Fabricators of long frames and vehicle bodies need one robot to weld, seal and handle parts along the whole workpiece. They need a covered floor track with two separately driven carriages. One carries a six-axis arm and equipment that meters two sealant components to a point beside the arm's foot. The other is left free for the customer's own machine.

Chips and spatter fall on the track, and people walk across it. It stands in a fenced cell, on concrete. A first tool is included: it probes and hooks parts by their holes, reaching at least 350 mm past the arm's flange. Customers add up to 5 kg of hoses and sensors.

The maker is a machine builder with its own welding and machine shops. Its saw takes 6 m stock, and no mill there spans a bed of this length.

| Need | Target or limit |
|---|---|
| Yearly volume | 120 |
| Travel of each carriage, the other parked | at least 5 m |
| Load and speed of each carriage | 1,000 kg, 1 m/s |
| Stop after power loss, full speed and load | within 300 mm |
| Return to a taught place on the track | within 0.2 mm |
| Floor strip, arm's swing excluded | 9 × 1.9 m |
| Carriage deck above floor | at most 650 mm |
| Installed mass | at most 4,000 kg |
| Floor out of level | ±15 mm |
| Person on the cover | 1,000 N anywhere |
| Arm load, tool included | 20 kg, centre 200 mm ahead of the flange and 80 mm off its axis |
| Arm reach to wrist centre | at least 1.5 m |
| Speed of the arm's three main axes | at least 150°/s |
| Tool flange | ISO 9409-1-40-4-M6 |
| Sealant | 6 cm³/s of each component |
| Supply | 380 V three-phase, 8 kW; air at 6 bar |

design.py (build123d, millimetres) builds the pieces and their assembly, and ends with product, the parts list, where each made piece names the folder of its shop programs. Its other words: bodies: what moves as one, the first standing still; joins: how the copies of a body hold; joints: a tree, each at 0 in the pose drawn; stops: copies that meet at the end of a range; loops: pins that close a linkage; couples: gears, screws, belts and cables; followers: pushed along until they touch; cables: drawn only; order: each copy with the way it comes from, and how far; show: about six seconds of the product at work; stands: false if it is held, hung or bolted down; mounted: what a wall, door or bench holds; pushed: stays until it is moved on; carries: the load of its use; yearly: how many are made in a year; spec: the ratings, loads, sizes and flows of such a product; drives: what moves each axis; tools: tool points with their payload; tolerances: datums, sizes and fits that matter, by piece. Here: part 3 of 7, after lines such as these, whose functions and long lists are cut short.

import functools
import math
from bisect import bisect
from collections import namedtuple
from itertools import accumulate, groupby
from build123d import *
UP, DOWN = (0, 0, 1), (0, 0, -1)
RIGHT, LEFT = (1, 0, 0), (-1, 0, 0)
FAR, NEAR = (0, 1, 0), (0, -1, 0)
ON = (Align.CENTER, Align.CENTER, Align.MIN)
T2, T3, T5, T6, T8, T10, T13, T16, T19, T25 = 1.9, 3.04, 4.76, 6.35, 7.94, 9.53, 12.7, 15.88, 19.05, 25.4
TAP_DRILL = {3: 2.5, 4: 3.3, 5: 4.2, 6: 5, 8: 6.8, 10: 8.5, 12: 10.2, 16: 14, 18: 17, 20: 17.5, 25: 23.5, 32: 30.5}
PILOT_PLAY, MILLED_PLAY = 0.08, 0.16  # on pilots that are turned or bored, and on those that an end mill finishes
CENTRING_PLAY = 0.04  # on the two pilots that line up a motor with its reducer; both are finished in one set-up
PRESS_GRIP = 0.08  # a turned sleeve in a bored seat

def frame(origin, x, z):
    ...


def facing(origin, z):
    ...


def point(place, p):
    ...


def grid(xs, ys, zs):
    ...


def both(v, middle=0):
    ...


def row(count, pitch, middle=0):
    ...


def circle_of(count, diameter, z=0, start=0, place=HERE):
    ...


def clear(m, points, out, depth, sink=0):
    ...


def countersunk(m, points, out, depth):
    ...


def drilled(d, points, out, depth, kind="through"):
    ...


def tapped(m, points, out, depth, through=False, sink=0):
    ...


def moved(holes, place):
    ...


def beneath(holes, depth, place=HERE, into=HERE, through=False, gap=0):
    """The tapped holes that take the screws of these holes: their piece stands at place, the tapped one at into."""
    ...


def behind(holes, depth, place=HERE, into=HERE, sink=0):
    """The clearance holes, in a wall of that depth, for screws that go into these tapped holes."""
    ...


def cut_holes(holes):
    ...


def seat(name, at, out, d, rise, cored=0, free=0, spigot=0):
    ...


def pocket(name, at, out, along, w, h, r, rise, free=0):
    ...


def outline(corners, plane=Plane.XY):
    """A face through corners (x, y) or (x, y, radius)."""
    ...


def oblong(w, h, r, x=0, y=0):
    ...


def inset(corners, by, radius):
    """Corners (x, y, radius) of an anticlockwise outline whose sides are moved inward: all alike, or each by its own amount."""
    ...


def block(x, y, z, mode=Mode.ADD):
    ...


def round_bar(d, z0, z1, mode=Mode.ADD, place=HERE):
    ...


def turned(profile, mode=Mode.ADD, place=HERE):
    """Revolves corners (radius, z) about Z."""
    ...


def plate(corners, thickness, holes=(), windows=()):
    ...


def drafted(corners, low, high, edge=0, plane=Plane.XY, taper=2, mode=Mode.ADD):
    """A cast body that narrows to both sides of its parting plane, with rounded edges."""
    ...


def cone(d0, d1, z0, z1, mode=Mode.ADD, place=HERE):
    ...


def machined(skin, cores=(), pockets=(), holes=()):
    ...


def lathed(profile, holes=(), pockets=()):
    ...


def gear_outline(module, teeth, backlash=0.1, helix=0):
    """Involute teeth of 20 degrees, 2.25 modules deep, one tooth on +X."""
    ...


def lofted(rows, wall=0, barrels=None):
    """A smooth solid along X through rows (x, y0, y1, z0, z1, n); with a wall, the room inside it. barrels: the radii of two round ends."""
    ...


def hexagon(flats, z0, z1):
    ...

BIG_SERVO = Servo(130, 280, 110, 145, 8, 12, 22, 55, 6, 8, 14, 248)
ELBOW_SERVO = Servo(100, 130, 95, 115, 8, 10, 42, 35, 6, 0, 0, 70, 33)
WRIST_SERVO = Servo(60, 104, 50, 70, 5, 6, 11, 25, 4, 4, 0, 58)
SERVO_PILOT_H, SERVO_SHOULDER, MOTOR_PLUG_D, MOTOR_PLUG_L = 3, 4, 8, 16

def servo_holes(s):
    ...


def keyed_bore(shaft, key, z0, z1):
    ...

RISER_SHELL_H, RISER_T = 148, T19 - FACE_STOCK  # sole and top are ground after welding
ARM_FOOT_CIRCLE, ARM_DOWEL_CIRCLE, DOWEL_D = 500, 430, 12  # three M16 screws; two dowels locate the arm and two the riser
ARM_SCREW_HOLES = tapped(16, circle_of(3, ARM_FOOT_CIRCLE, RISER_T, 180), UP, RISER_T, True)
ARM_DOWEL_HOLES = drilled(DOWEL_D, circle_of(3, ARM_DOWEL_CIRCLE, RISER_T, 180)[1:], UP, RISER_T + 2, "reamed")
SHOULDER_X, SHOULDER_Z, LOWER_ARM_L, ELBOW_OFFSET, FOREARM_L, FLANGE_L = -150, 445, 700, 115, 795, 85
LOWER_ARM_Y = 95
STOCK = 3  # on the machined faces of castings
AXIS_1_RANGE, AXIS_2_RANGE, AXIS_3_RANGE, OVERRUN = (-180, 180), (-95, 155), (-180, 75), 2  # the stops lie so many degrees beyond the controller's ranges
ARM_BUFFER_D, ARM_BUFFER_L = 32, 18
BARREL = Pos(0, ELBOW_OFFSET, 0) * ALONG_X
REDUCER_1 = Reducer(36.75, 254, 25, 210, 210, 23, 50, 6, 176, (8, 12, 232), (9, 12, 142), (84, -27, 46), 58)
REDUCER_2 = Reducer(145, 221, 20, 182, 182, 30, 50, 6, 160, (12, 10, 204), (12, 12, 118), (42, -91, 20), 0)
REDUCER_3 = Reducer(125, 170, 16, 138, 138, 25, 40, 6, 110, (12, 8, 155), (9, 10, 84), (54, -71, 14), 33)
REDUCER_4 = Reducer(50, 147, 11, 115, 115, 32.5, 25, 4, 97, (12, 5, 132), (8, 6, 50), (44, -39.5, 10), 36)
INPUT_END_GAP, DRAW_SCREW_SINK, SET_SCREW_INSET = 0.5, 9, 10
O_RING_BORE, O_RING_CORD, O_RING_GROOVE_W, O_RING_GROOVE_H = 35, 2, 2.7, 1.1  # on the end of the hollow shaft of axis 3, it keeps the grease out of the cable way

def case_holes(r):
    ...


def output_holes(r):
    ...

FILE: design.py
def make_reducer_case(r):
    with BuildPart() as part:
        turned([(0, -r.depth), (r.pilot / 2 - 0.8, -r.depth), (r.pilot / 2, 0.8 - r.depth), (r.pilot / 2, 0), (r.flange / 2, 0), (r.flange / 2, r.thick),
                (r.body / 2, r.thick), (r.body / 2, r.rise - r.proud - 0.8), (r.body / 2 - 0.8, r.rise - r.proud), (0, r.rise - r.proud)])
        round_bar(r.output + 0.1, 2, r.rise, Mode.SUBTRACT)
        round_bar(r.hub[0] + 0.1, -r.depth, 2, Mode.SUBTRACT)
        cut_holes(case_holes(r))
    return part.part


def make_reducer_output(r):
    with BuildPart() as part:
        turned([(0, 2.1), (r.output / 2, 2.1), (r.output / 2, r.rise - 0.5), (r.output / 2 - 0.5, r.rise), (0, r.rise)])
        round_bar(r.hub[0] + 0.1, 0, r.hub[2] + 0.1, Mode.SUBTRACT)
        if r.bore:
            round_bar(r.bore, 0, r.rise, Mode.SUBTRACT)
        cut_holes(output_holes(r))
    return part.part


def input_floor(r, servo):
    return r.hub[1] + servo.reach - SERVO_SHOULDER + INPUT_END_GAP


def draw_screw_hole(r, servo):
    head = r.hub[2] - DRAW_SCREW_SINK
    return clear(servo.end_screw, [(0, 0, head)], UP, head - input_floor(r, servo), DRAW_SCREW_SINK)


def set_screw_hole(r, servo, m):
    d, start, _ = r.hub
    return tapped(m, [(0, d / 2, start + SET_SCREW_INSET)], FAR, (d - servo.shaft) / 2 + 0.5, True)


def make_reducer_input(r, servo, holes):
    """The input that takes the motor's keyed shaft."""
    (d, start, end), floor = r.hub, input_floor(r, servo)
    with BuildPart() as part:
        round_bar(d, start, end)
        keyed_bore(servo.shaft, servo.key, start, floor)
        if r.bore:
            round_bar(r.bore, start, end, Mode.SUBTRACT)
            turned(oblong(O_RING_GROOVE_W, O_RING_GROOVE_H, 0, (O_RING_BORE + O_RING_GROOVE_W) / 2, floor + O_RING_GROOVE_H / 2), Mode.SUBTRACT)
        cut_holes(holes)
    return part.part


def make_o_ring():
    with BuildPart() as part:
        Torus((O_RING_BORE + O_RING_CORD) / 2, O_RING_CORD / 2)
    return part.part


def toothed(module, teeth, z0, z1):
    extrude(Pos(0, 0, z0) * gear_outline(module, teeth), amount=z1 - z0)


def pinion_profile(module, teeth, servo, hub, width):
    """Blank of a pinion that sits against the shoulder of its motor's shaft and stands half a millimetre over its end."""
    tip, bore, end = module * (teeth / 2 + 1), servo.shaft / 2, servo.reach + 0.5
    return [(bore, SERVO_SHOULDER), (hub / 2 - 0.5, SERVO_SHOULDER), (hub / 2, SERVO_SHOULDER + 0.5), (hub / 2, end - width), (tip, end - width), (tip, end), (bore, end)]


def motor_pinion(module, teeth, servo, hub, width):
    end = servo.reach + 0.5
    with BuildPart() as part:
        toothed(module, teeth, end - width, end)
        turned([(0, SERVO_SHOULDER), *pinion_profile(module, teeth, servo, hub, width)[1:4], (0, end - width)])
        keyed_bore(servo.shaft, servo.key, 0, end)
    return part.part


# ---------------------------------------------------------------- base

BASE_TOP, BASE_ROOF, BASE_REAR, BASE_FOOT_H, BASE_WINDOW_Z, PRINT_L = 170, 150, 330, 40, 100, 30
BASE_PARTING = Plane.XY.offset(-STOCK)
TUBE_D, TUBE_BORE, TUBE_TOP, SEAL_D, SEAL_W, SEAL_Z = 50, 42, 283, 72, 8, 266  # cable tube and its seal
BOARD_W, BOARD_L, BOARD_T, STANDOFF_L, BOARD_SCREW_X, BOARD_SCREW_Y = 76, 110, 1.6, 20, 30, 50  # encoder board
BOARD_INLET, BOARD_BATTERY, BOARD_OUTLETS = (-22, 0), (-8, -44), [(20, y) for y in row(6, -14)]
CONNECTOR_X, CONNECTOR_L, CONNECTOR_CUTOUT = 45, 88, (35, 60)  # heavy-duty connector size 10B: M4 on 32 x 83
GLAND_X, GLAND_TAB_W = 140, 50  # the sealant conduit ends on a tab beside the base, where its hoses come out into the open
TOWER_X, TOWER_TOP, BRAKE_UNIT_Y, BATTERY_Y, BUTTON_D = 284, 200, -42, 50, 12  # brake release buttons and battery hang from one plate
# The turret's pin pushes a dog along the curved slot of its keeper, so that axis 1 makes a full turn between its stops
STOP_R, STOP_PIN_D, DOG_D, DOG_FOOT_D, DOG_FOOT_H, DOG_TOP, DOG_PLAY, KEEPER_Z, KEEPER_W, KEEPER_L = 190, 28, 25, 40, 8, 173, 0.3, 147, 80, 140
DOG_SWING = round(math.degrees((STOP_PIN_D + DOG_D) / 2 / STOP_R)) + OVERRUN
DOG_END = Vector(STOP_R, 0).rotate(Axis.Z, DOG_SWING)
DOG_Z, BASE_PAD_Z, BASE_CLAMP_X, BUNDLE_Z = KEEPER_Z - DOG_FOOT_H - DOG_PLAY, 127, 219, 83

AXIS_1 = frame((0, 0, BASE_TOP + REDUCER_1.rise), RIGHT, DOWN)
BASE_PLATE = frame((BASE_REAR, 0, BASE_WINDOW_Z), FAR, RIGHT)
CONNECTORS = [Pos(x, 0, T5) for x in both(CONNECTOR_X)]
BOARD = frame((0, 0, -STANDOFF_L), RIGHT, DOWN)
SERVICE_PLATE = Pos(TOWER_X, 0, TOWER_TOP)
STOP_DOG, DOG_KEEPER = Pos(STOP_R, 0, DOG_Z), Pos(STOP_R, 0, KEEPER_Z)
BASE_CLAMP = frame((BASE_CLAMP_X, 0, BASE_PAD_Z), RIGHT, DOWN)
TUBE_BUSHES = [facing((0, 0, BASE_ROOF), DOWN), facing((0, 0, TUBE_TOP), UP)]

BASE_FOOT_HOLES = behind(ARM_SCREW_HOLES, BASE_FOOT_H, Pos(0, 0, -RISER_T), sink=30)
BASE_DOWEL_HOLES = drilled(DOWEL_D + 0.03, [(*ARM_DOWEL_HOLES[0].at[:2], 0)], DOWN, 15, "reamed")  # the second dowel stands in a slot
BASE_REDUCER_HOLES = behind(output_holes(REDUCER_1), BASE_TOP - BASE_ROOF, AXIS_1, sink=5)
BASE_PLATE_SCREW_HOLES = clear(6, grid(both(87), row(3, 72), [T5]), UP, T5)
CONNECTOR_HOLES = clear(4, grid(both(16), both(41.5), [5]), UP, 5)
STANDOFF_HOLES = tapped(3, grid(both(BOARD_SCREW_X), both(BOARD_SCREW_Y), [0]), DOWN, T5, True)
GLAND_HOLES = tapped(25, [(GLAND_X, 0, T5)], UP, T5, True)
BASE_PLATE_HOLES = BASE_PLATE_SCREW_HOLES + STANDOFF_HOLES + GLAND_HOLES + [h for place in CONNECTORS for h in beneath(CONNECTOR_HOLES, T5, place, through=True)]
BOARD_HOLES = drilled(3.2, grid(both(BOARD_SCREW_X), both(BOARD_SCREW_Y), [BOARD_T]), UP, BOARD_T)
SERVICE_SCREW_HOLES = clear(5, grid(both(16), both(97), [T5]), UP, T5)
BRAKE_UNIT_HOLES, BATTERY_HOLES = (tapped(4, grid([0], both(reach, y), [0]), UP, 8) for reach, y in ((36, BRAKE_UNIT_Y), (25, BATTERY_Y)))
SERVICE_UNIT_HOLES = behind(BRAKE_UNIT_HOLES + BATTERY_HOLES, T5)
BUTTON_HOLES = drilled(BUTTON_D + 2, grid(both(11), row(3, 22, BRAKE_UNIT_Y), [T5]), UP, T5)
SERVICE_PLATE_HOLES = SERVICE_SCREW_HOLES + SERVICE_UNIT_HOLES + BUTTON_HOLES
KEEPER_HOLES = countersunk(8, grid([-22], both(58), [T8]) + grid([29], both(33), [T8]), UP, T8)
BASE_CLAMP_HOLES = clear(6, grid([0], both(52), [10]), UP, 10)
PURGE_HOLES = tapped(10, [(205, -101.2, 60)], NEAR, 13, True)
BASE_TOP_HOLES = beneath(SERVICE_SCREW_HOLES, 9, SERVICE_PLATE) + beneath(KEEPER_HOLES, 14, DOG_KEEPER)
BASE_JIG_HOLES = beneath(BASE_PLATE_SCREW_HOLES, 20, BASE_PLATE, through=True) + beneath(BASE_CLAMP_HOLES, 12, BASE_CLAMP) + PURGE_HOLES
BASE_HOLES = BASE_FOOT_HOLES + BASE_DOWEL_HOLES + BASE_REDUCER_HOLES + BASE_TOP_HOLES + BASE_JIG_HOLES
BASE_POCKETS = [pocket("sole", (25, 0, 0), DOWN, RIGHT, 660, 540, 40, STOCK + 1, free=230),
                seat("reducer seat", (0, 0, BASE_TOP), UP, REDUCER_1.output + MILLED_PLAY, 5),
                seat("tube seat", (0, 0, BASE_ROOF - 3), UP, TUBE_D, BASE_TOP - BASE_ROOF + 3),
                pocket("dowel slot", (*ARM_DOWEL_HOLES[1].at[:2], 15), DOWN, FAR, DOWEL_D + 4, DOWEL_D + 0.03, 5, 15),
                pocket("service plate seat", SERVICE_PLATE.position, UP, RIGHT, 104, 240, 4, STOCK + 1),
                pocket("service window", (TOWER_X, 0, TOWER_TOP - 14), UP, RIGHT, 52, 176, 10, 14),
                pocket("keeper seat", DOG_KEEPER.position, UP, RIGHT, KEEPER_W + 4, KEEPER_L + 4, 10, 8),
                pocket("dog slot", (DOG_END.X + 1.5, 0, DOG_Z), UP, RIGHT, DOG_FOOT_D + 4, DOG_FOOT_D + 2 * DOG_END.Y, DOG_FOOT_D / 2, KEEPER_Z - DOG_Z)]
STOP_DOG_PROFILE = [(0, 0), (DOG_FOOT_D / 2 - 0.5, 0), (DOG_FOOT_D / 2, 0.5), (DOG_FOOT_D / 2, DOG_FOOT_H), (DOG_D / 2, DOG_FOOT_H), (DOG_D / 2, DOG_TOP - DOG_Z - 1), (DOG_D / 2 - 1, DOG_TOP - DOG_Z), (0, DOG_TOP - DOG_Z)]
CABLE_TUBE_PROFILE = [(TUBE_BORE / 2, BASE_ROOF), (TUBE_D / 2 - 0.5, BASE_ROOF), ((TUBE_D + PRESS_GRIP) / 2, BASE_ROOF + 1.5), ((TUBE_D + PRESS_GRIP) / 2, BASE_TOP),
                      (27, BASE_TOP), (27, 178), (TUBE_D / 2, 180), (TUBE_D / 2, 278), (23.2, TUBE_TOP), (TUBE_BORE / 2, TUBE_TOP)]


@functools.cache
def base_skin():
    with BuildPart() as part:
        turned([(0, -STOCK), (196, -STOCK), (190, 105, 40), (140, 160, 8), (138, BASE_TOP + 4, 5), (0, BASE_TOP + 4)])
        drafted(oblong(160, 206, 20, 200), 0, 153, 14, BASE_PARTING)
        drafted(oblong(100, 232, 20, BASE_REAR - 44.2), 0, TOWER_TOP + 2 * STOCK, 8, BASE_PARTING, 1.1)
        split(bisect_by=Plane(BASE_PLATE), keep=Keep.BOTTOM)
        for foot in BASE_FOOT_HOLES:
            turn = Rot(0, 0, math.degrees(math.atan2(foot.at[1], foot.at[0])))
            drafted([(160, -84), (290, -34, 34), (290, 34, 34), (160, 84)], 0, BASE_FOOT_H + 2 * STOCK, 5, Plane(turn * Location(BASE_PARTING)))
            for y in both(36):  # ribs
                add(turn * Solid.make_loft([outline(oblong(96, 16, 7, 204, y), Plane.XY.offset(30)).outer_wire(), outline(oblong(22, 11, 5, 171, y), Plane.XY.offset(112)).outer_wire()], True))
    return part.part


@functools.cache
def base_core():  # walls of 12
    with BuildPart() as part:
        turned([(0, -STOCK - PRINT_L), (181, -STOCK - PRINT_L), (184, -STOCK), (178, 100, 30), (134, BASE_ROOF - 2, 10), (0, BASE_ROOF - 2)])
        drafted(oblong(170, 182, 10, 200), -PRINT_L, 141, 6, BASE_PARTING)
        extrude(outline(oblong(90, 140, 12, STOP_R + 3), Plane.XY.offset(BASE_PAD_Z)), amount=24, taper=-3, mode=Mode.SUBTRACT)  # pad under the dog
        drafted(oblong(69, 208, 10, TOWER_X), -PRINT_L, 191, 6, BASE_PARTING, 1.5)
        extrude(outline(oblong(150, 120, 12), Plane(BASE_PLATE)), amount=25, both=True)  # window behind the connector plate
    return part.part


def make_base():
    return machined(base_skin(), [base_core()], BASE_POCKETS, BASE_HOLES)


def make_cable_tube():
    return lathed(CABLE_TUBE_PROFILE)


def make_shaft_seal():
    r, rim = TUBE_D / 2, SEAL_D / 2
    return lathed([(rim - 0.8, 0), (rim, 0.8), (rim, SEAL_W), (rim - 3, SEAL_W), (rim - 3, 2.2), (r + 2.4, 2.2), (r + 2.8, 7.6), (r + 1.8, 7.6), (r, 5.8), (r + 1.7, 0)])


def make_stop_dog():
    return lathed(STOP_DOG_PROFILE)


def make_dog_keeper():
    reach, width = DOG_SWING + 5, DOG_D + 2 * DOG_PLAY
    with BuildPart() as part:
        add(plate(oblong(KEEPER_W, KEEPER_L, 10), T8, KEEPER_HOLES))
        with BuildSketch(Plane.XY.shift_origin((-STOP_R, 0, 0))) as slot:
            Polygon((0, 0), *[tuple(Vector(2 * STOP_R, 0).rotate(Axis.Z, angle))[:2] for angle in both(reach)], align=None)
            Circle(STOP_R + width / 2, mode=Mode.INTERSECT)
            Circle(STOP_R - width / 2, mode=Mode.SUBTRACT)
            fillet([v for v in slot.vertices() if abs(v.Y) > 1], 4)
        extrude(amount=T8, mode=Mode.SUBTRACT)
    return part.part


def make_service_plate():
    return plate(oblong(76, 208, 8), T5, SERVICE_PLATE_HOLES)


def make_brake_release_unit():
    """Its buttons stay under the face of the plate, where nothing presses them by chance."""
    with BuildPart() as part:
        extrude(outline(oblong(46, 84, 4, 0, BRAKE_UNIT_Y)), amount=-30)
        with Locations(*[(*h.at[:2], 0) for h in BUTTON_HOLES]):
            Cylinder(BUTTON_D / 2, 3.5, align=ON)
        cut_holes(BRAKE_UNIT_HOLES)
    return part.part


def make_backup_battery():
    with BuildPart() as part:
        extrude(outline(oblong(34, 62, 4, 0, BATTERY_Y)), amount=-36)
        cut_holes(BATTERY_HOLES)
    return part.part


def make_harness_clamp(bore, reach, foot, holes):
    """A split block on a foot, which lies on z = 0; the bundle runs along X at z = reach."""
    with BuildPart() as part:
        extrude(outline(oblong(24, foot, 4)), amount=10)
        extrude(outline(oblong(24, bore + 8, 4)), amount=reach + bore / 2 + 5)
        round_bar(bore, -12, 12, Mode.SUBTRACT, facing((0, 0, reach), RIGHT))
        cut_holes(holes)
    return part.part


def make_purge_elbow():
    with BuildPart() as part:
        round_bar(10, -8, 0)
        hexagon(14, 0, 9)
        round_bar(13, 9, 26)
        round_bar(13, 0, 24, place=facing((0, 0, 19), RIGHT))
    return part.part


def make_connector_plate():
    body, tab = oblong(194, 166, 8), oblong(GLAND_TAB_W, GLAND_TAB_W, 8, GLAND_X)
    low, high = ((body[1][0], y, 8) for y in both(GLAND_TAB_W / 2))
    return plate([*body[:2], low, *tab[1:3], high, *body[2:]], T5, BASE_PLATE_HOLES, [oblong(*CONNECTOR_CUTOUT, 3, x) for x in both(CONNECTOR_X)])


def make_connector():
    """Bulkhead housing with its insert, and the hood latched on it."""
    with BuildPart() as part:
        extrude(outline(oblong(43, 93, 4)), amount=5)
        extrude(outline(oblong(34, 59, 3)), amount=-12)
        extrude(outline(oblong(43, 73, 6)), amount=28)
        drafted(oblong(41, 71, 6), 0, 44, 4, Plane.XY.offset(28), 4)
        round_bar(26, 70, CONNECTOR_L)
        cut_holes(CONNECTOR_HOLES)
    return part.part


def make_conduit_gland():
    with BuildPart() as part:
        round_bar(25, -10, 0)
        hexagon(33, 0, 8)
        round_bar(36, 8, 42)
        round_bar(19, -10, 42, Mode.SUBTRACT)
    return part.part


STANDOFF_TOP_HOLES = tapped(3, [(0, 0, STANDOFF_L)], UP, 7)


def make_standoff():
    with BuildPart() as part:
        hexagon(5.5, 0, STANDOFF_L)
        round_bar(3, -6, 0)
        cut_holes(STANDOFF_TOP_HOLES)
    return part.part


def make_encoder_board():
    return plate(oblong(BOARD_W, BOARD_L, 0), BOARD_T, BOARD_HOLES)


# ---------------------------------------------------------------- turret

TURRET_BOTTOM, TURRET_R, MOTOR_1_Z, MOTOR_2_Y = 178, 146, 300, -50
AXIS_1_MODULE, AXIS_1_TEETH, AXIS_1_GEAR_W = 2.5, (78, 24), 15
AXIS_1_PINION = (AXIS_1_MODULE, AXIS_1_TEETH[1], BIG_SERVO, 40, 19)
MOTOR_1_X = AXIS_1_MODULE * sum(AXIS_1_TEETH) / 2
REDUCER_2_Y = LOWER_ARM_Y - REDUCER_2.rise
RING_NEAR, RIBS_NEAR, CHEEK_NEAR, CHEEK_FAR, ROOM_NEAR, ROOM_FAR, MOTOR_2_WALL = -128, -110, -86, 42, -72, 22, 15
RING_R, CHEEK_BOSS, CHEEK_BOSS_D = 138, (-62, 330), 58
CHEEK = [(49, 245, 10), (40, 466, 30), (-100, 578, 130), (-283, 578, 130), (-281, 410, 100), (-262, 310, 60), (-214, 245, 10)]
CHEEK_ROOM = [(35, 283, 12), (27, 460, 18), (-105, 565, 117), (-270, 565, 117), (-268, 411, 87), (-250, 318, 40), (-224, 283, 14)]
# Two hollows under the motor's ring leave a rib along each edge of the cheek, one between them, and a three-cornered pad behind the ring.
CHEEK_HOLLOWS = [[(-263, 400, 8), (-246, 315, 44), (-206, 262, 10), (-128, 262, 8), (-128, 400, 8)], [(-112, 280, 8), (31, 280, 8), (25, 441, 8), (-22, 402, 20), (-112, 402, 8)]]
STOP_PIN_Z, STOP_PIN_L, STOP_SHANK_D, STOP_SHANK_L = 248, 90, 32, 33

STOP_ROOT_D, STOP_ROOT_L, STOP_TIP_L = 36, 10, 20  # the pin thickens toward its root
GREASE_ROOM_2_R, GREASE_WALL_2_R = 87, 96  # a cast tube between motor and reducer keeps the grease of axis 2 from the cables
LOWER_BUFFER_X, LOWER_BUFFER_Y = 235, -79
# Two horns on the far side stop axis 2: the lower arm's buffer lands on the first, and its back on the buffer of the second
HORN_REACH, HORN_TAPER, HORN_BUFFER_X, HORN_BUFFER_Y, HORN_BUFFER_Z = 172, 1.2, 32, 153, 320.4
FORWARD_STOP = frame((SHOULDER_X, 0, SHOULDER_Z), UP, FAR) * Rot(0, 0, -AXIS_2_RANGE[1] - OVERRUN)
FRONT_HORN_FACE = [point(FORWARD_STOP, (LOWER_BUFFER_X + along, LOWER_BUFFER_Y - ARM_BUFFER_L + 3, 0))[::2] for along in (-30, 17)]
FRONT_HORN = [(x, z, 7) for x, z in (*FRONT_HORN_FACE, *[(-100, z) for _, z in FRONT_HORN_FACE[::-1]])]
REAR_HORN = oblong(47, 56, 7, HORN_BUFFER_X, HORN_BUFFER_Z - 21)
HARNESS_NEAR, HARNESS_FAR, HARNESS_HOLE_D = (0, 368), (-14, 345), 36

MOTOR_1 = frame((MOTOR_1_X, 0, MOTOR_1_Z), RIGHT, DOWN)
PINION_1 = MOTOR_1 * Rot(0, 0, 180 / AXIS_1_TEETH[1])
AXIS_2 = frame((SHOULDER_X, REDUCER_2_Y, SHOULDER_Z), UP, FAR)
MOTOR_2 = AXIS_2 * Pos(0, 0, MOTOR_2_Y - REDUCER_2_Y)
STOP_PIN = frame((-STOP_R, 0, STOP_PIN_Z), RIGHT, DOWN)
HORN_BUFFER = Pos(HORN_BUFFER_X, HORN_BUFFER_Y, HORN_BUFFER_Z)

INPUT_2_HOLES = draw_screw_hole(REDUCER_2, BIG_SERVO)
# Grease goes into the gear room of axis 1 on the near side and comes out on the far side; the joint faces of every grease room take flange sealant
GREASE_HOLES = [h for way in (NEAR, FAR) for h in tapped(16, [(10, 131 * way[1], 253)], way, 30, True, 16)]
GREASE_2_HOLES = moved(tapped(8, grid(both(78), [0], [0]), DOWN, MOTOR_2_WALL, True), MOTOR_2)  # fill and drain, over and under the motor
BLANKED_HOLES = tapped(8, [(66, -122, 234), (-18, -138, 228)], NEAR, 10, sink=14)
CHEEK_PAD_HOLES = tapped(6, [(-6, RIBS_NEAR, 480), (12, RIBS_NEAR, 452)], NEAR, 12)
TURRET_HOLES = (beneath(case_holes(REDUCER_1), 20, AXIS_1) + beneath(servo_holes(BIG_SERVO), 16, MOTOR_1) + GREASE_HOLES + BLANKED_HOLES + CHEEK_PAD_HOLES
                + beneath(case_holes(REDUCER_2), REDUCER_2_Y - ROOM_FAR, AXIS_2, through=True) + beneath(servo_holes(BIG_SERVO), MOTOR_2_WALL, MOTOR_2, through=True)
                + GREASE_2_HOLES + moved(tapped(8, [(0, 0, 0)], UP, 12), HORN_BUFFER))
TURRET_POCKETS = [seat("rim", (0, 0, TURRET_BOTTOM), DOWN, 2 * TURRET_R + 8, 8, free=250),
                  seat("reducer 1 seat", (0, 0, BASE_TOP + REDUCER_1.rise), DOWN, REDUCER_1.flange + 8, 42, cored=250, free=200),
                  seat("reducer 1 pilot", (0, 0, SEAL_Z), DOWN, REDUCER_1.pilot + MILLED_PLAY, 46, cored=200, free=52),
                  seat("seal seat", (0, 0, SEAL_Z + SEAL_W + 0.5), DOWN, SEAL_D, SEAL_W + 0.5, free=52),
                  seat("pin seat", STOP_PIN.position, DOWN, STOP_ROOT_D + 4, 5),
                  seat("pin hole", point(STOP_PIN, (0, 0, -STOP_SHANK_L - 4)), DOWN, STOP_SHANK_D, STOP_SHANK_L + 4),
                  pocket("motor 1 seat", (MOTOR_1_X + 10, 0, MOTOR_1_Z), UP, RIGHT, 154, 156, 10, 8),
                  seat("motor 1 pilot", (MOTOR_1_X, 0, MOTOR_1_Z - 4), UP, BIG_SERVO.pilot + MILLED_PLAY, 4, free=66),
                  seat("reducer 2 seat", AXIS_2.position, FAR, 240, STOCK + 1, free=170),
                  seat("reducer 2 pilot", point(AXIS_2, (0, 0, -REDUCER_2.depth - 1)), FAR, REDUCER_2.pilot + CENTRING_PLAY, REDUCER_2.depth + 1, free=170),
                  seat("motor 2 pilot", point(MOTOR_2, (0, 0, -1)), FAR, BIG_SERVO.pilot + CENTRING_PLAY, MOTOR_2_WALL + 2, free=100),
                  pocket("buffer seat", HORN_BUFFER.position, UP, RIGHT, 70, 50, 10, STOCK + 2),
                  seat("harness hole", (HARNESS_FAR[0], ROOM_FAR - 1, HARNESS_FAR[1]), FAR, HARNESS_HOLE_D, CHEEK_FAR - ROOM_FAR + 2, free=24),
                  seat("motor 2 seat", MOTOR_2.position, NEAR, 180, STOCK + 1, free=100),
                  seat("harness hole", (HARNESS_NEAR[0], ROOM_NEAR + 1, HARNESS_NEAR[1]), NEAR, HARNESS_HOLE_D, ROOM_NEAR - CHEEK_NEAR + 2, free=24)]
STOP_PIN_PROFILE = [(0, -STOP_SHANK_L), (STOP_SHANK_D / 2 - 0.5, -STOP_SHANK_L), ((STOP_SHANK_D + 0.05) / 2, 2 - STOP_SHANK_L), ((STOP_SHANK_D + 0.05) / 2, 0), (STOP_ROOT_D / 2, 0),
                    (STOP_ROOT_D / 2, STOP_ROOT_L), (STOP_PIN_D / 2, STOP_PIN_L - STOP_TIP_L), (STOP_PIN_D / 2, STOP_PIN_L - 1), (STOP_PIN_D / 2 - 1, STOP_PIN_L), (0, STOP_PIN_L)]


@functools.cache
def turret_skin():
    with BuildPart() as part:
        drafted(CHEEK, -CHEEK_FAR, -RIBS_NEAR, 5, Plane.XZ)
        for hollow in CHEEK_HOLLOWS:
            drafted(hollow, RIBS_NEAR - CHEEK_NEAR - 1, 0, 4, Plane.XZ.offset(1 - RIBS_NEAR), 6, Mode.SUBTRACT)
        turned([(0, -MOTOR_2_Y + 30), (RING_R - 7, -MOTOR_2_Y + 30), (RING_R, -MOTOR_2_Y), (RING_R - 4, RING_NEAR - MOTOR_2_Y, 6), (0, RING_NEAR - MOTOR_2_Y)], place=MOTOR_2)
        drafted(oblong(64, 30, 5, SHOULDER_X - 10, SHOULDER_Z + RING_R - 9), -30, 100, 0, Plane.XZ, 1.5)  # pad on top of the ring
        turned([(0, -2), (CHEEK_BOSS_D / 2 + 2, -2), (CHEEK_BOSS_D / 2, 14, 4), (0, 14)], place=facing((CHEEK_BOSS[0], CHEEK_NEAR, CHEEK_BOSS[1]), NEAR))
        turned([(0, TURRET_BOTTOM - 11), (TURRET_R, TURRET_BOTTOM - STOCK), (TURRET_R, 264, 60), (TURRET_R - 8, 294, 8), (0, 302)])
        drafted([(30, 205), (150, 205, 30), (208, 250, 30), (208, MOTOR_1_Z + 6, 6), (30, MOTOR_1_Z + 6)], -74, 74, 3, Plane.XZ)
        cone(234, 230, -6, STOCK, place=AXIS_2)
        for horn in (FRONT_HORN, REAR_HORN):
            drafted(horn, -HORN_REACH, 0, 2, Plane.XZ, HORN_TAPER)
        turned([(0, -STOCK), (112, -STOCK, 8), (116, RING_NEAR - MOTOR_2_Y - 1), (0, RING_NEAR - MOTOR_2_Y - 1)], Mode.SUBTRACT, MOTOR_2)
    return part.part


@functools.cache
def turret_core():
    with BuildPart() as part:
        turned([(0, 130), (127, 142), (127, 217, 4), (102, 217, 4), (102, SEAL_Z - STOCK, 4), (29, SEAL_Z - STOCK, 4), (29, 320, 20), (0, 320)])
        turned([(0, 228), (36, 228, 10), (36, MOTOR_1_Z + 36), (0, MOTOR_1_Z + 39)], place=Pos(MOTOR_1_X, 0, 0))
        drafted(CHEEK_ROOM, -ROOM_FAR, -ROOM_NEAR, 6, Plane.XZ)
        turned([(0, MOTOR_2_WALL), (126, MOTOR_2_WALL, 8), (130, -70), (0, -70)], Mode.SUBTRACT, MOTOR_2)
        round_bar(2 * GREASE_WALL_2_R, 0, REDUCER_2_Y - MOTOR_2_Y, Mode.SUBTRACT, MOTOR_2)
        for (x, z), way, inner, outer in ((HARNESS_FAR, FAR, ROOM_FAR, CHEEK_FAR), (HARNESS_NEAR, NEAR, -ROOM_NEAR, -CHEEK_NEAR)):
            cone(30, 27, inner - 8, outer + PRINT_L, place=facing((x, 0, z), way))
    return part.part


@functools.cache
def turret_grease_core():
    top = REDUCER_2_Y - MOTOR_2_Y + PRINT_L
    with BuildPart() as part:
        turned([(0, -PRINT_L), (50.5, -PRINT_L), (52, MOTOR_2_WALL), (GREASE_ROOM_2_R, MOTOR_2_WALL, 3), (GREASE_ROOM_2_R + 1, -MOTOR_2_Y), (GREASE_ROOM_2_R - 1, top), (0, top)], place=MOTOR_2)
    return part.part


def make_turret():
    return machined(turret_skin(), [turret_core(), turret_grease_core()], TURRET_POCKETS, TURRET_HOLES)


def make_centre_gear():
    d, start, end = REDUCER_1.hub
    with BuildPart() as part:
        toothed(AXIS_1_MODULE, AXIS_1_TEETH[0], start - AXIS_1_GEAR_W, start)
        round_bar(d, start, end)
        round_bar(REDUCER_1.bore, start - AXIS_1_GEAR_W, end, Mode.SUBTRACT)
    return part.part


def make_axis_1_pinion():
    return motor_pinion(*AXIS_1_PINION)


def make_stop_pin():
    return lathed(STOP_PIN_PROFILE)


# ---------------------------------------------------------------- lower arm

LOWER_NEAR, LOWER_FAR, LOWER_WALL, LOWER_WEB, LOWER_PAD_Z, LOWER_COVER_Z = 6, 110, 9, 20, 8, 112
LOWER_ROWS = [(x, y0, y1, LOWER_NEAR, LOWER_FAR, 5) for x, y0, y1 in
              ((-105, -105, 105), (20, -104, 103), (110, -96, 86), (330, -72, 80), (520, -60, 83), (630, -78, 87), (690, -88, 88), (788, -88, 88))]
LOWER_HUB_RS, LOWER_OPENINGS, LOWER_BOSSES = (105, 88), (150, 112), (186, 136)
LOWER_HUBS = [Pos(x, 0, 0) for x in (0, LOWER_ARM_L)]
WINDOW_X, WINDOW_Y, CLAMP_PLATE_L, CLAMP_PLATE_W = 440, 6, 66, 68
HOLDER_X, HOLDER_REACH, LOWER_BUFFER_BOSS = 300, 220, 12
HARNESS_X, SLEEVE_D, LOWER_BUNDLE_Z = 128, 26, 56  # each harness plate carries a clamp that reaches in to the bundle
# The harness leaves the lower arm on axis 3 itself, in a tube that stands still inside the hollow reducer and motor
ELBOW_TUBE_D, ELBOW_TUBE_BORE, ELBOW_TUBE_L, ELBOW_TUBE_SEAT, BUNDLE_D = 30, 26, 264, 15, 23
ELBOW_TUBE_SEAT_D, ELBOW_TUBE_GRIP = 29.5, 0.05  # its turned end is pressed into a bored seat, which keeps it clear of the motor's shaft
ELBOW_TUBE_END, ELBOW_TUBE_STEP, ELBOW_TUBE_FIT_R = ELBOW_TUBE_L / 2, ELBOW_TUBE_L / 2 - ELBOW_TUBE_SEAT - 1, (ELBOW_TUBE_SEAT_D + ELBOW_TUBE_GRIP) / 2

CLAMP_PLATES = [frame((x, WINDOW_Y, LOWER_PAD_Z), RIGHT, DOWN) for x in both(84, WINDOW_X)]
HOLDER = Pos(HOLDER_X, 0, LOWER_COVER_Z)
HOLDER_BLOCK = HOLDER * frame((0, HOLDER_REACH - 28, 0), RIGHT, DOWN)
LOWER_BUFFER = frame((LOWER_BUFFER_X, LOWER_BUFFER_Y, (LOWER_NEAR + LOWER_FAR) / 2), RIGHT, NEAR)
HUB_COVERS = [hub * Pos(0, 0, LOWER_COVER_Z) for hub in LOWER_HUBS]
ELBOW_TUBE = LOWER_HUBS[1] * Pos(0, 0, ELBOW_TUBE_SEAT - ELBOW_TUBE_L / 2)
ELBOW_TUBE_BUSHES = [LOWER_HUBS[1] * Pos(0, 0, LOWER_WEB), ELBOW_TUBE * facing((0, 0, -ELBOW_TUBE_L / 2), DOWN)]

HUB_SCREW_HOLES = [behind(output_holes(r), LOWER_WEB - 2, hub * Pos(0, 0, -r.rise), sink=4) for r, hub in zip((REDUCER_2, REDUCER_3), LOWER_HUBS)]
HUB_COVER_HOLES = [clear(5, circle_of(4, d + 16, T3, 45), UP, T3) for d in LOWER_OPENINGS]
CLAMP_PLATE_HOLES = countersunk(4, grid([0], both(26), [T3]), UP, T3)
CLAMP_SCREW_HOLES = countersunk(4, grid([0], both(9), [T3]), UP, T3)
ARM_CLAMP = frame((0, 0, 0), RIGHT, DOWN)
ARM_CLAMP_HOLES = beneath(CLAMP_SCREW_HOLES, 9, into=ARM_CLAMP)
HOLDER_FIXING_HOLES = clear(8, grid([0], both(25), [T6]), UP, T6)
HOLDER_BLOCK_HOLES = clear(6, grid([0], both(14), [29]), UP, 29, 9)
HOLDER_HOLES = HOLDER_FIXING_HOLES + beneath(HOLDER_BLOCK_HOLES, T6, HOLDER_BLOCK, HOLDER, True) + drilled(8, grid([0], (115, 142), [T6]), UP, T6)
LOWER_ARM_HOLES = ([h for holes in HUB_SCREW_HOLES for h in holes] + [h for holes, place in zip(HUB_COVER_HOLES, HUB_COVERS) for h in beneath(holes, 9, place)]
                   + [h for place in CLAMP_PLATES for h in beneath(CLAMP_PLATE_HOLES, 9, place, through=True)] + beneath(HOLDER_FIXING_HOLES, 13, HOLDER, through=True)
                   + moved(tapped(8, [(0, 0, 0)], UP, LOWER_BUFFER_BOSS, True), LOWER_BUFFER))
LOWER_ARM_POCKETS = [*[seat("reducer seat", hub.position, DOWN, r.output + MILLED_PLAY, 5) for r, hub in zip((REDUCER_2, REDUCER_3), LOWER_HUBS)],
                     pocket("plate seat", (WINDOW_X, WINDOW_Y, LOWER_PAD_Z), DOWN, RIGHT, 244, 76, 10, STOCK),
                     *[pocket("clamp window", (*tuple(place.position)[:2], LOWER_NEAR + LOWER_WALL + 2), DOWN, RIGHT, 28, 38, 5, LOWER_WALL) for place in CLAMP_PLATES],
                     seat("harness hole", (HARNESS_X, 0, LOWER_NEAR + LOWER_WALL + 2), DOWN, HARNESS_HOLE_D, LOWER_WALL + 3),
                     seat("tube seat", (LOWER_ARM_L, 0, ELBOW_TUBE_SEAT), DOWN, ELBOW_TUBE_SEAT_D, ELBOW_TUBE_SEAT),
                     seat("harness way", (LOWER_ARM_L, 0, LOWER_WEB + 2), DOWN, ELBOW_TUBE_BORE, LOWER_WEB + 2 - ELBOW_TUBE_SEAT),
                     *[seat("cover seat", place.position, UP, d + 44, STOCK + 1, free=d - 6) for d, place in zip(LOWER_OPENINGS, HUB_COVERS)],
                     pocket("holder seat", HOLDER.position, UP, RIGHT, 76, 104, 10, STOCK + 1),
                     seat("buffer seat", LOWER_BUFFER.position, NEAR, 44, 8)]
ELBOW_TUBE_PROFILE = [(ELBOW_TUBE_BORE / 2, -ELBOW_TUBE_END), (ELBOW_TUBE_D / 2, -ELBOW_TUBE_END), (ELBOW_TUBE_D / 2, ELBOW_TUBE_STEP - 1), (ELBOW_TUBE_FIT_R, ELBOW_TUBE_STEP),
                      (ELBOW_TUBE_FIT_R, ELBOW_TUBE_END - 1), (ELBOW_TUBE_SEAT_D / 2 - 0.3, ELBOW_TUBE_END), (ELBOW_TUBE_BORE / 2, ELBOW_TUBE_END)]


@functools.cache
def lower_arm_skin():
    with BuildPart() as part:
        add(lofted(LOWER_ROWS, barrels=LOWER_HUB_RS))
        for hub, boss, opening in zip(LOWER_HUBS, LOWER_BOSSES, LOWER_OPENINGS):
            cone(boss + 4, boss, 36, -4, place=hub)
            cone(opening + 38, opening + 34, 80, LOWER_COVER_Z + STOCK, place=hub)
        drafted(oblong(62, 90, 12, HOLDER_X), 0, LOWER_COVER_Z + STOCK - 104, 0, Plane.XY.offset(104), 8)
        for y in both(40):  # label pads
            drafted(oblong(56, 48, 10, 178, y), -12, 0, 2, Plane.XY.offset(14), 8)
    return part.part


@functools.cache
def lower_arm_core():
    with BuildPart() as part:
        add(lofted(LOWER_ROWS, LOWER_WALL, LOWER_HUB_RS))
        for hub, opening in zip(LOWER_HUBS, LOWER_OPENINGS):
            cone(opening + 14, opening + 2, 10, LOWER_WEB, Mode.SUBTRACT, hub)
            cone(opening + 34, opening + 28, 106, 96, Mode.SUBTRACT, hub)
            cone(opening + 1, opening - 2, 90, LOWER_COVER_Z + PRINT_L, place=hub)
        cone(36, 20, 0, -LOWER_BUFFER_BOSS, Mode.SUBTRACT, LOWER_BUFFER)
        drafted(oblong(96, 56, 18, WINDOW_X, WINDOW_Y), -50, 0, 0, Plane.XY.offset(22))
    return part.part


def make_lower_arm():
    return machined(lower_arm_skin(), [lower_arm_core()], LOWER_ARM_POCKETS, LOWER_ARM_HOLES)


def make_elbow_cable_tube():
    return lathed(ELBOW_TUBE_PROFILE)


def hub_cover(k):
    with BuildPart() as part:
        round_bar(LOWER_OPENINGS[k] + 32, 0, T3)
        cut_holes(HUB_COVER_HOLES[k])
    return part.part


def make_shoulder_hub_cover():
    return hub_cover(0)


def make_elbow_hub_cover():
    return hub_cover(1)


def make_harness_plate():
    return plate(oblong(CLAMP_PLATE_L, CLAMP_PLATE_W, 4), T3, CLAMP_PLATE_HOLES + CLAMP_SCREW_HOLES)


def make_hose_holder():
    return plate([(-42, -45, 6), (42, -45, 6), (42, 90, 20), (26, HOLDER_REACH, 6), (-26, HOLDER_REACH, 6), (-42, 90, 20)], T6, HOLDER_HOLES)


def make_hose_clamp():
    with BuildPart() as part:
        extrude(outline(oblong(50, 48, 5)), amount=38)
        round_bar(16, -30, 30, Mode.SUBTRACT, facing((0, 0, 19), RIGHT))
        cut_holes(HOLDER_BLOCK_HOLES)
    return part.part


# ---------------------------------------------------------------- elbow

ELBOW_REAR, ELBOW_FRONT, ELBOW_SIDE, ELBOW_WALL, MOTOR_3_Z, MOTOR_3_WALL = -122, 150, -100, 8, -20, 12
ELBOW_ROWS = [(-130, 26, 204, -91, 91, 3), (-60, 20, 211, -96, 96, 3.3), (60, 16, 216, -98, 98, 3.1), (162, 15, 216, -99, 99, 2.2)]
REDUCER_3_Z = LOWER_ARM_Y - REDUCER_3.rise
# The motor's cover and the drum under it share one slanted outline. Each facet of the cover leans in by its own amount: top, back, bottom, chin, front.
WEDGE, WEDGE_R, WEDGE_LEANS = [(112, 92), (-129, 72), (-92, -80), (60, -112), (98, -90)], 14, [22, 14, 30, 62, 76]
DRUM = [(114, 118), (ELBOW_REAR - 2, 140), (ELBOW_REAR - 2, 51), *WEDGE[2:]]
MOTOR_WELL, WELL_Z, DRUM_ROOM = [(101, 81, 30), (-117, 63, 30), (-84, -72, 45), (87, -108, 60)], -48, (-38, 41)
COVER_H, COVER_WALL, COVER_BOSS_D, COVER_BOSS_H = 115, 5, 20, 14
ELBOW_HARNESS, ELBOW_HARNESS_D, ELBOW_EYE, ELBOW_LUG_T, ELBOW_LUG_TOP = (-86, 36), 32, (-25, -122), 10, 18
AXIS_4_MODULE, AXIS_4_TEETH = 1.5, (44, 28)
AXIS_4_PINION = (AXIS_4_MODULE, AXIS_4_TEETH[1], WRIST_SERVO, 22, 14)
MOTOR_4_OFFSET = AXIS_4_MODULE * sum(AXIS_4_TEETH) / 2
GEAR_CASE_D, GEAR_CASE_NOSE_D, GEAR_CASE_STEP, GEAR_CASE_END, LINER_D, LINER_BARB = 184, 148, 186, 214.5, 34, 0.35
REDUCER_3_WAY_R = 94  # room round the reducer
GREASE_ROOM_3_R, GREASE_WALL_3_R = 64, 73  # a cast tube between motor and reducer keeps the grease of axis 3 from the cables
ROLLER_AT, ROLLER_Z, ROLLER_D, ROLLER_L, ROLLER_THREAD = (113.3, 74.2), 104, 48, 46, 28  # it meets one side of the lower arm at each end of axis 3
SEAL_4_BORE, SEAL_4_D, SEAL_4_W, GEAR_ROOM_Z = 40, 47, 4, ELBOW_FRONT + 8  # the seal runs on the gear's hardened and ground hub
SEAL_4_Z = GEAR_ROOM_Z - SEAL_4_W

AXIS_3 = Pos(0, 0, REDUCER_3_Z)
MOTOR_3 = Pos(0, 0, MOTOR_3_Z) * Rot(0, 0, 90)
MOTOR_COVER = Pos(0, 0, ELBOW_SIDE)
DRESS_PLATE = Pos(0, 0, ELBOW_SIDE - T6)
DRESS_RING = DRESS_PLATE * frame((120, 174, 0), RIGHT, DOWN)
ELBOW_BUFFER = frame((216, -8, 2 - ELBOW_LUG_T), RIGHT, DOWN)
REAR_COVER = BARREL * frame((0, 0, ELBOW_REAR), RIGHT, DOWN)
MOTOR_4 = Pos(MOTOR_4_OFFSET, 0, ELBOW_FRONT)
PINION_4 = MOTOR_4 * Rot(0, 0, 180 / AXIS_4_TEETH[1])
AXIS_4 = Pos(0, 0, GEAR_CASE_END)
ROLLER = Pos(*ROLLER_AT, ROLLER_Z)
INPUT_3 = MOTOR_3 * Pos(0, 0, REDUCER_3_Z - MOTOR_3_Z)
INPUT_3_SEAL = INPUT_3 * Pos(0, 0, input_floor(REDUCER_3, ELBOW_SERVO) + (O_RING_GROOVE_H - INPUT_END_GAP) / 2)

INPUT_3_HOLES = set_screw_hole(REDUCER_3, ELBOW_SERVO, 5)
MOTOR_COVER_HOLES = clear(5, [(x, y, -COVER_BOSS_H) for x, y in ((101, 81), (-116, 63), (-85, -73), (73, -93))], DOWN, COVER_BOSS_H, 70)
DRESS_PLATE_SCREW_HOLES = clear(8, [(108, 114, 0), (48, 180, 0), (-48, 180, 0), (-80, 156, 0)], DOWN, T6)
DRESS_RING_HOLES = clear(5, grid([-36], both(18), [10]), UP, 10)
DRESS_PLATE_HOLES = DRESS_PLATE_SCREW_HOLES + beneath(DRESS_RING_HOLES, T6, DRESS_RING, DRESS_PLATE, True)
REAR_COVER_HOLES = clear(5, circle_of(4, 146, 6, 45), UP, 6, 15)
GEAR_CASE_SCREW_HOLES = clear(8, circle_of(6, 166, ELBOW_FRONT + 15, 30), UP, 15, GEAR_CASE_STEP - ELBOW_FRONT - 15)
GEAR_CASE_HOLES = GEAR_CASE_SCREW_HOLES + beneath(case_holes(REDUCER_4), 11, AXIS_4) + [
    h._replace(kind="tapped through", depth=8) if h.at[0] < MOTOR_4_OFFSET else h for h in beneath(servo_holes(WRIST_SERVO), 10, MOTOR_4)]
GREASE_4_HOLES = [h for turn in (60, 240) for h in moved(tapped(8, [(88, 0, ELBOW_FRONT + 20)], RIGHT, 15), Rot(0, 0, turn))]  # fill and drain
GREASE_4_WAYS = [h for plug in GREASE_4_HOLES for h in drilled(TAP_DRILL[8], [plug.at], plug.out, 32)]
GEAR_CASE_POCKETS = [seat("motor pilot and pinion room", (MOTOR_4_OFFSET, 0, ELBOW_FRONT + 32), DOWN, WRIST_SERVO.pilot + PILOT_PLAY, 32)]
INPUT_4_HOLES = tapped(4, circle_of(6, 49, REDUCER_4.hub[1]), DOWN, 4.5)
AXIS_4_GEAR_HOLES = behind(INPUT_4_HOLES, 12)
GREASE_3_HOLES = tapped(6, grid(both(57), [0], [MOTOR_3_Z]), DOWN, MOTOR_3_WALL, True)  # fill and drain, under the motor's cover
ROLLER_HOLES = clear(16, [(0, 0, ROLLER_L)], UP, ROLLER_L)
ELBOW_HOLES = (beneath(case_holes(REDUCER_3), REDUCER_3_Z - DRUM_ROOM[1], AXIS_3, through=True) + beneath(servo_holes(ELBOW_SERVO), MOTOR_3_WALL, MOTOR_3, through=True)
               + beneath(MOTOR_COVER_HOLES, 13, MOTOR_COVER) + beneath(DRESS_PLATE_SCREW_HOLES, 16, DRESS_PLATE)
               + [h._replace(kind="tapped") if h.at[1] < ELBOW_OFFSET and h.at[2] < 0 else h for h in beneath(REAR_COVER_HOLES, 12, REAR_COVER, through=True)]
               + beneath(GEAR_CASE_SCREW_HOLES, 16, BARREL, through=True) + moved(tapped(8, [(0, 0, 0)], UP, 2 * ELBOW_LUG_T - 2, True), ELBOW_BUFFER)
               + GREASE_3_HOLES + beneath(ROLLER_HOLES, ROLLER_THREAD, ROLLER, through=True)
               + drilled(22, [(*ELBOW_EYE, -20)], DOWN, 40))
ELBOW_POCKETS = [seat("reducer seat", AXIS_3.position, UP, REDUCER_3.flange + 5, STOCK + 1, free=124),
                 seat("reducer pilot", (0, 0, REDUCER_3_Z - REDUCER_3.depth - 1), UP, REDUCER_3.pilot + CENTRING_PLAY, REDUCER_3.depth + 1, free=124),
                 seat("motor pilot", (0, 0, MOTOR_3_Z - 1), UP, ELBOW_SERVO.pilot + CENTRING_PLAY, MOTOR_3_WALL + 2, free=84),
                 seat("roller seat", ROLLER.position, UP, ROLLER_D + 4, STOCK + 1),
                 seat("harness hole", (*ELBOW_HARNESS, DRUM_ROOM[0] + 1), DOWN, ELBOW_HARNESS_D, DRUM_ROOM[0] - WELL_Z + 2),
                 pocket("cover and plate seats", (0, 46, ELBOW_SIDE), DOWN, RIGHT, 288, 336, 10, STOCK + 1),
                 seat("motor seat", MOTOR_3.position, DOWN, 2 * GREASE_ROOM_3_R, STOCK + 1, free=84),
                 seat("buffer seat", ELBOW_BUFFER.position, DOWN, 34, 3),
                 seat("gear case seat", (ELBOW_FRONT, ELBOW_OFFSET, 0), RIGHT, GEAR_CASE_D + MILLED_PLAY, 10, free=92),
                 pocket("motor 4 way", (ELBOW_FRONT - 17, ELBOW_OFFSET + MOTOR_4_OFFSET - 1, 0), RIGHT, FAR, 70, 68, 10, 17),
                 pocket("rear face", (ELBOW_REAR, ELBOW_OFFSET, 0), LEFT, FAR, 220, 230, 10, 8)]
REAR_COVER_PROFILE = [(0, 16), (56, 16), (63, 9), (63, 0), (80, 0), (80, 8), (68, 21, 14), (0, 21)]
GEAR_CASE_PROFILE = [(LINER_D / 2, ELBOW_FRONT), (GEAR_CASE_D / 2 - 0.6, ELBOW_FRONT), (GEAR_CASE_D / 2, ELBOW_FRONT + 0.6), (GEAR_CASE_D / 2, ELBOW_FRONT + 10), (88, ELBOW_FRONT + 15),
                     (84, GEAR_CASE_STEP - 1), (83, GEAR_CASE_STEP), (GEAR_CASE_NOSE_D / 2, GEAR_CASE_STEP), (GEAR_CASE_NOSE_D / 2, GEAR_CASE_END),
                     (REDUCER_4.pilot / 2 + 0.6, GEAR_CASE_END), ((REDUCER_4.pilot + PILOT_PLAY) / 2, GEAR_CASE_END - 0.6),
                     ((REDUCER_4.pilot + PILOT_PLAY) / 2, GEAR_ROOM_Z), (SEAL_4_D / 2 + 0.4, GEAR_ROOM_Z), (SEAL_4_D / 2, GEAR_ROOM_Z - 0.4), (SEAL_4_D / 2, SEAL_4_Z), (LINER_D / 2, SEAL_4_Z)]
LINER_BORE, LINER_START, LINER_END = 28, ELBOW_FRONT - 2, 244
LINER_PROFILE = [(LINER_BORE / 2, LINER_START), (20, LINER_START), (20, ELBOW_FRONT), (LINER_D / 2 - 0.02, ELBOW_FRONT), (LINER_D / 2 - 0.02, SEAL_4_Z + 0.1),
                 (LINER_D / 2 + LINER_BARB, SEAL_4_Z + 0.1), (LINER_D / 2 + LINER_BARB, SEAL_4_Z + 1), (16.5, SEAL_4_Z + 4), (16.5, LINER_END), (LINER_BORE / 2, LINER_END)]
INPUT_4_D, INPUT_4_END = 58, REDUCER_4.hub[1]
GEAR_4_R, GEAR_4_START, GEAR_4_END, GEAR_4_HUB = AXIS_4_MODULE * (AXIS_4_TEETH[0] / 2 + 1), INPUT_4_END - 12, INPUT_4_END + 2, SEAL_4_Z + 0.5 - GEAR_CASE_END
AXIS_4_GEAR_PROFILE = [(REDUCER_4.bore / 2, GEAR_4_HUB), (SEAL_4_BORE / 2 - 0.4, GEAR_4_HUB), (SEAL_4_BORE / 2, GEAR_4_HUB + 1), (SEAL_4_BORE / 2, GEAR_4_START), (GEAR_4_R, GEAR_4_START),
                       (GEAR_4_R, GEAR_4_END), ((INPUT_4_D + PILOT_PLAY) / 2, GEAR_4_END), ((INPUT_4_D + PILOT_PLAY) / 2, INPUT_4_END), (REDUCER_4.bore / 2, INPUT_4_END)]


@functools.cache
def elbow_skin():
    with BuildPart() as part:
        add(lofted(ELBOW_ROWS))
        drafted(oblong(ELBOW_FRONT - ELBOW_REAR + 12.5, 400, 0, (ELBOW_FRONT + ELBOW_REAR) / 2 + 0.75, ELBOW_OFFSET), -110, 110, mode=Mode.INTERSECT)
        drafted(inset(DRUM, -STOCK, WEDGE_R + STOCK), ELBOW_SIDE - STOCK, REDUCER_3_Z + STOCK, 3, taper=1.5)
        drafted([(70, -104), (170, -84, 60), (238, -30, 20), (238, ELBOW_LUG_TOP, 12), (70, ELBOW_LUG_TOP)], -ELBOW_LUG_T, ELBOW_LUG_T, 3)
        drafted([(128, -62, 10), (165, -58, 14), (194, -32, 6), (194, -12, 8), (128, -12, 10)], -ELBOW_LUG_T - 1, ELBOW_LUG_T + 1, taper=-3, mode=Mode.SUBTRACT)
        drafted([(ELBOW_EYE[0] - 40, -80), (ELBOW_EYE[0] - 24, ELBOW_EYE[1] - 28, 24), (ELBOW_EYE[0] + 24, ELBOW_EYE[1] - 28, 24), (ELBOW_EYE[0] + 40, -95)], -20, 20, 4)
        for h in DRESS_PLATE_SCREW_HOLES:
            cone(30, 22, -62, ELBOW_SIDE - STOCK, place=Pos(*h.at))
        turned([(0, STOCK), (REDUCER_3_WAY_R, STOCK, 6), (REDUCER_3_WAY_R + 3, 50), (0, 50)], Mode.SUBTRACT, AXIS_3)
        cone(47, 44, REDUCER_3_Z - ROLLER_Z, STOCK, place=ROLLER)
        drafted(MOTOR_WELL, 0, WELL_Z - ELBOW_SIDE + 5, 3, Plane.XY.offset(ELBOW_SIDE - 5), mode=Mode.SUBTRACT)
        cone(2 * GREASE_ROOM_3_R + 3, 2 * GREASE_ROOM_3_R + 1, WELL_Z - 1, MOTOR_3_Z - STOCK, Mode.SUBTRACT)
    return part.part


@functools.cache
def elbow_core():
    with BuildPart() as part:
        add(lofted(ELBOW_ROWS, ELBOW_WALL))
        drafted(inset(DRUM, ELBOW_WALL - 1, WEDGE_R), ELBOW_SIDE + ELBOW_WALL - 1, DRUM_ROOM[1], 4, taper=1.5)
        block((ELBOW_REAR + 12, ELBOW_FRONT - 16), both(250), both(120), Mode.INTERSECT)
        cone(186, 180, 120, DRUM_ROOM[1] + 0.5, Mode.SUBTRACT)
        turned([(0, STOCK - ELBOW_WALL), (REDUCER_3_WAY_R + ELBOW_WALL, STOCK - ELBOW_WALL, 12), (REDUCER_3_WAY_R + ELBOW_WALL + 4, 60), (0, 60)], Mode.SUBTRACT, AXIS_3)
        drafted(inset(WEDGE, -2, WEDGE_R), 0, DRUM_ROOM[0] + 110, 4, Plane.XY.offset(-110), mode=Mode.SUBTRACT)
        for h in DRESS_PLATE_SCREW_HOLES:
            turned([(0, -110), (12, -110), (12, ELBOW_SIDE + 22, 6), (0, ELBOW_SIDE + 22)], Mode.SUBTRACT, Pos(*h.at))
        round_bar(2 * GREASE_WALL_3_R, WELL_Z, REDUCER_3_Z, Mode.SUBTRACT)
        cone(36, 42, -ROLLER_THREAD, 0, Mode.SUBTRACT, ROLLER)
        turned([(0, ELBOW_REAR - PRINT_L - 9), (63, ELBOW_REAR - PRINT_L - 5), (63, ELBOW_REAR + 14), (0, ELBOW_REAR + 14)], place=BARREL)
        turned([(0, ELBOW_FRONT - 18), (50, ELBOW_FRONT - 18), (50, ELBOW_FRONT + PRINT_L + 5), (0, ELBOW_FRONT + PRINT_L + 9)], place=BARREL)
    return part.part


@functools.cache
def elbow_grease_core():
    top, bottom, floor = REDUCER_3_Z + PRINT_L, MOTOR_3_Z - PRINT_L, MOTOR_3_Z + MOTOR_3_WALL
    return lathed([(0, bottom), (43, bottom), (44.5, floor), (GREASE_ROOM_3_R, floor, 2), (GREASE_ROOM_3_R + 1, 0), (GREASE_ROOM_3_R - 1, top), (0, top)])


def make_elbow_housing():
    return machined(elbow_skin(), [elbow_core(), elbow_grease_core()], ELBOW_POCKETS, ELBOW_HOLES)


def make_stop_roller():
    return lathed([(0, 0), (ROLLER_D / 2, 0, 2), (ROLLER_D / 2, ROLLER_L, 2), (0, ROLLER_L)], ROLLER_HOLES)


MOTOR_COVER_POCKETS = [pocket("joint face", (-8, -10, 0), UP, RIGHT, 256, 220, 10, STOCK + 1, free=110)]


def wedge(wall, edge):
    """The cover's facets, so far inside its skin."""
    with BuildPart(mode=Mode.PRIVATE) as part:
        loft([outline(inset(WEDGE, [wall * math.hypot(1, lean / COVER_H) + lean * high / COVER_H for lean in WEDGE_LEANS], r), Plane.XY.offset(-high))
              for high, r in ((-STOCK, WEDGE_R - wall), (COVER_H - wall, edge + 2))], ruled=True)
        fillet(part.faces().sort_by(Axis.Z)[0].edges(), edge)
    return part.part
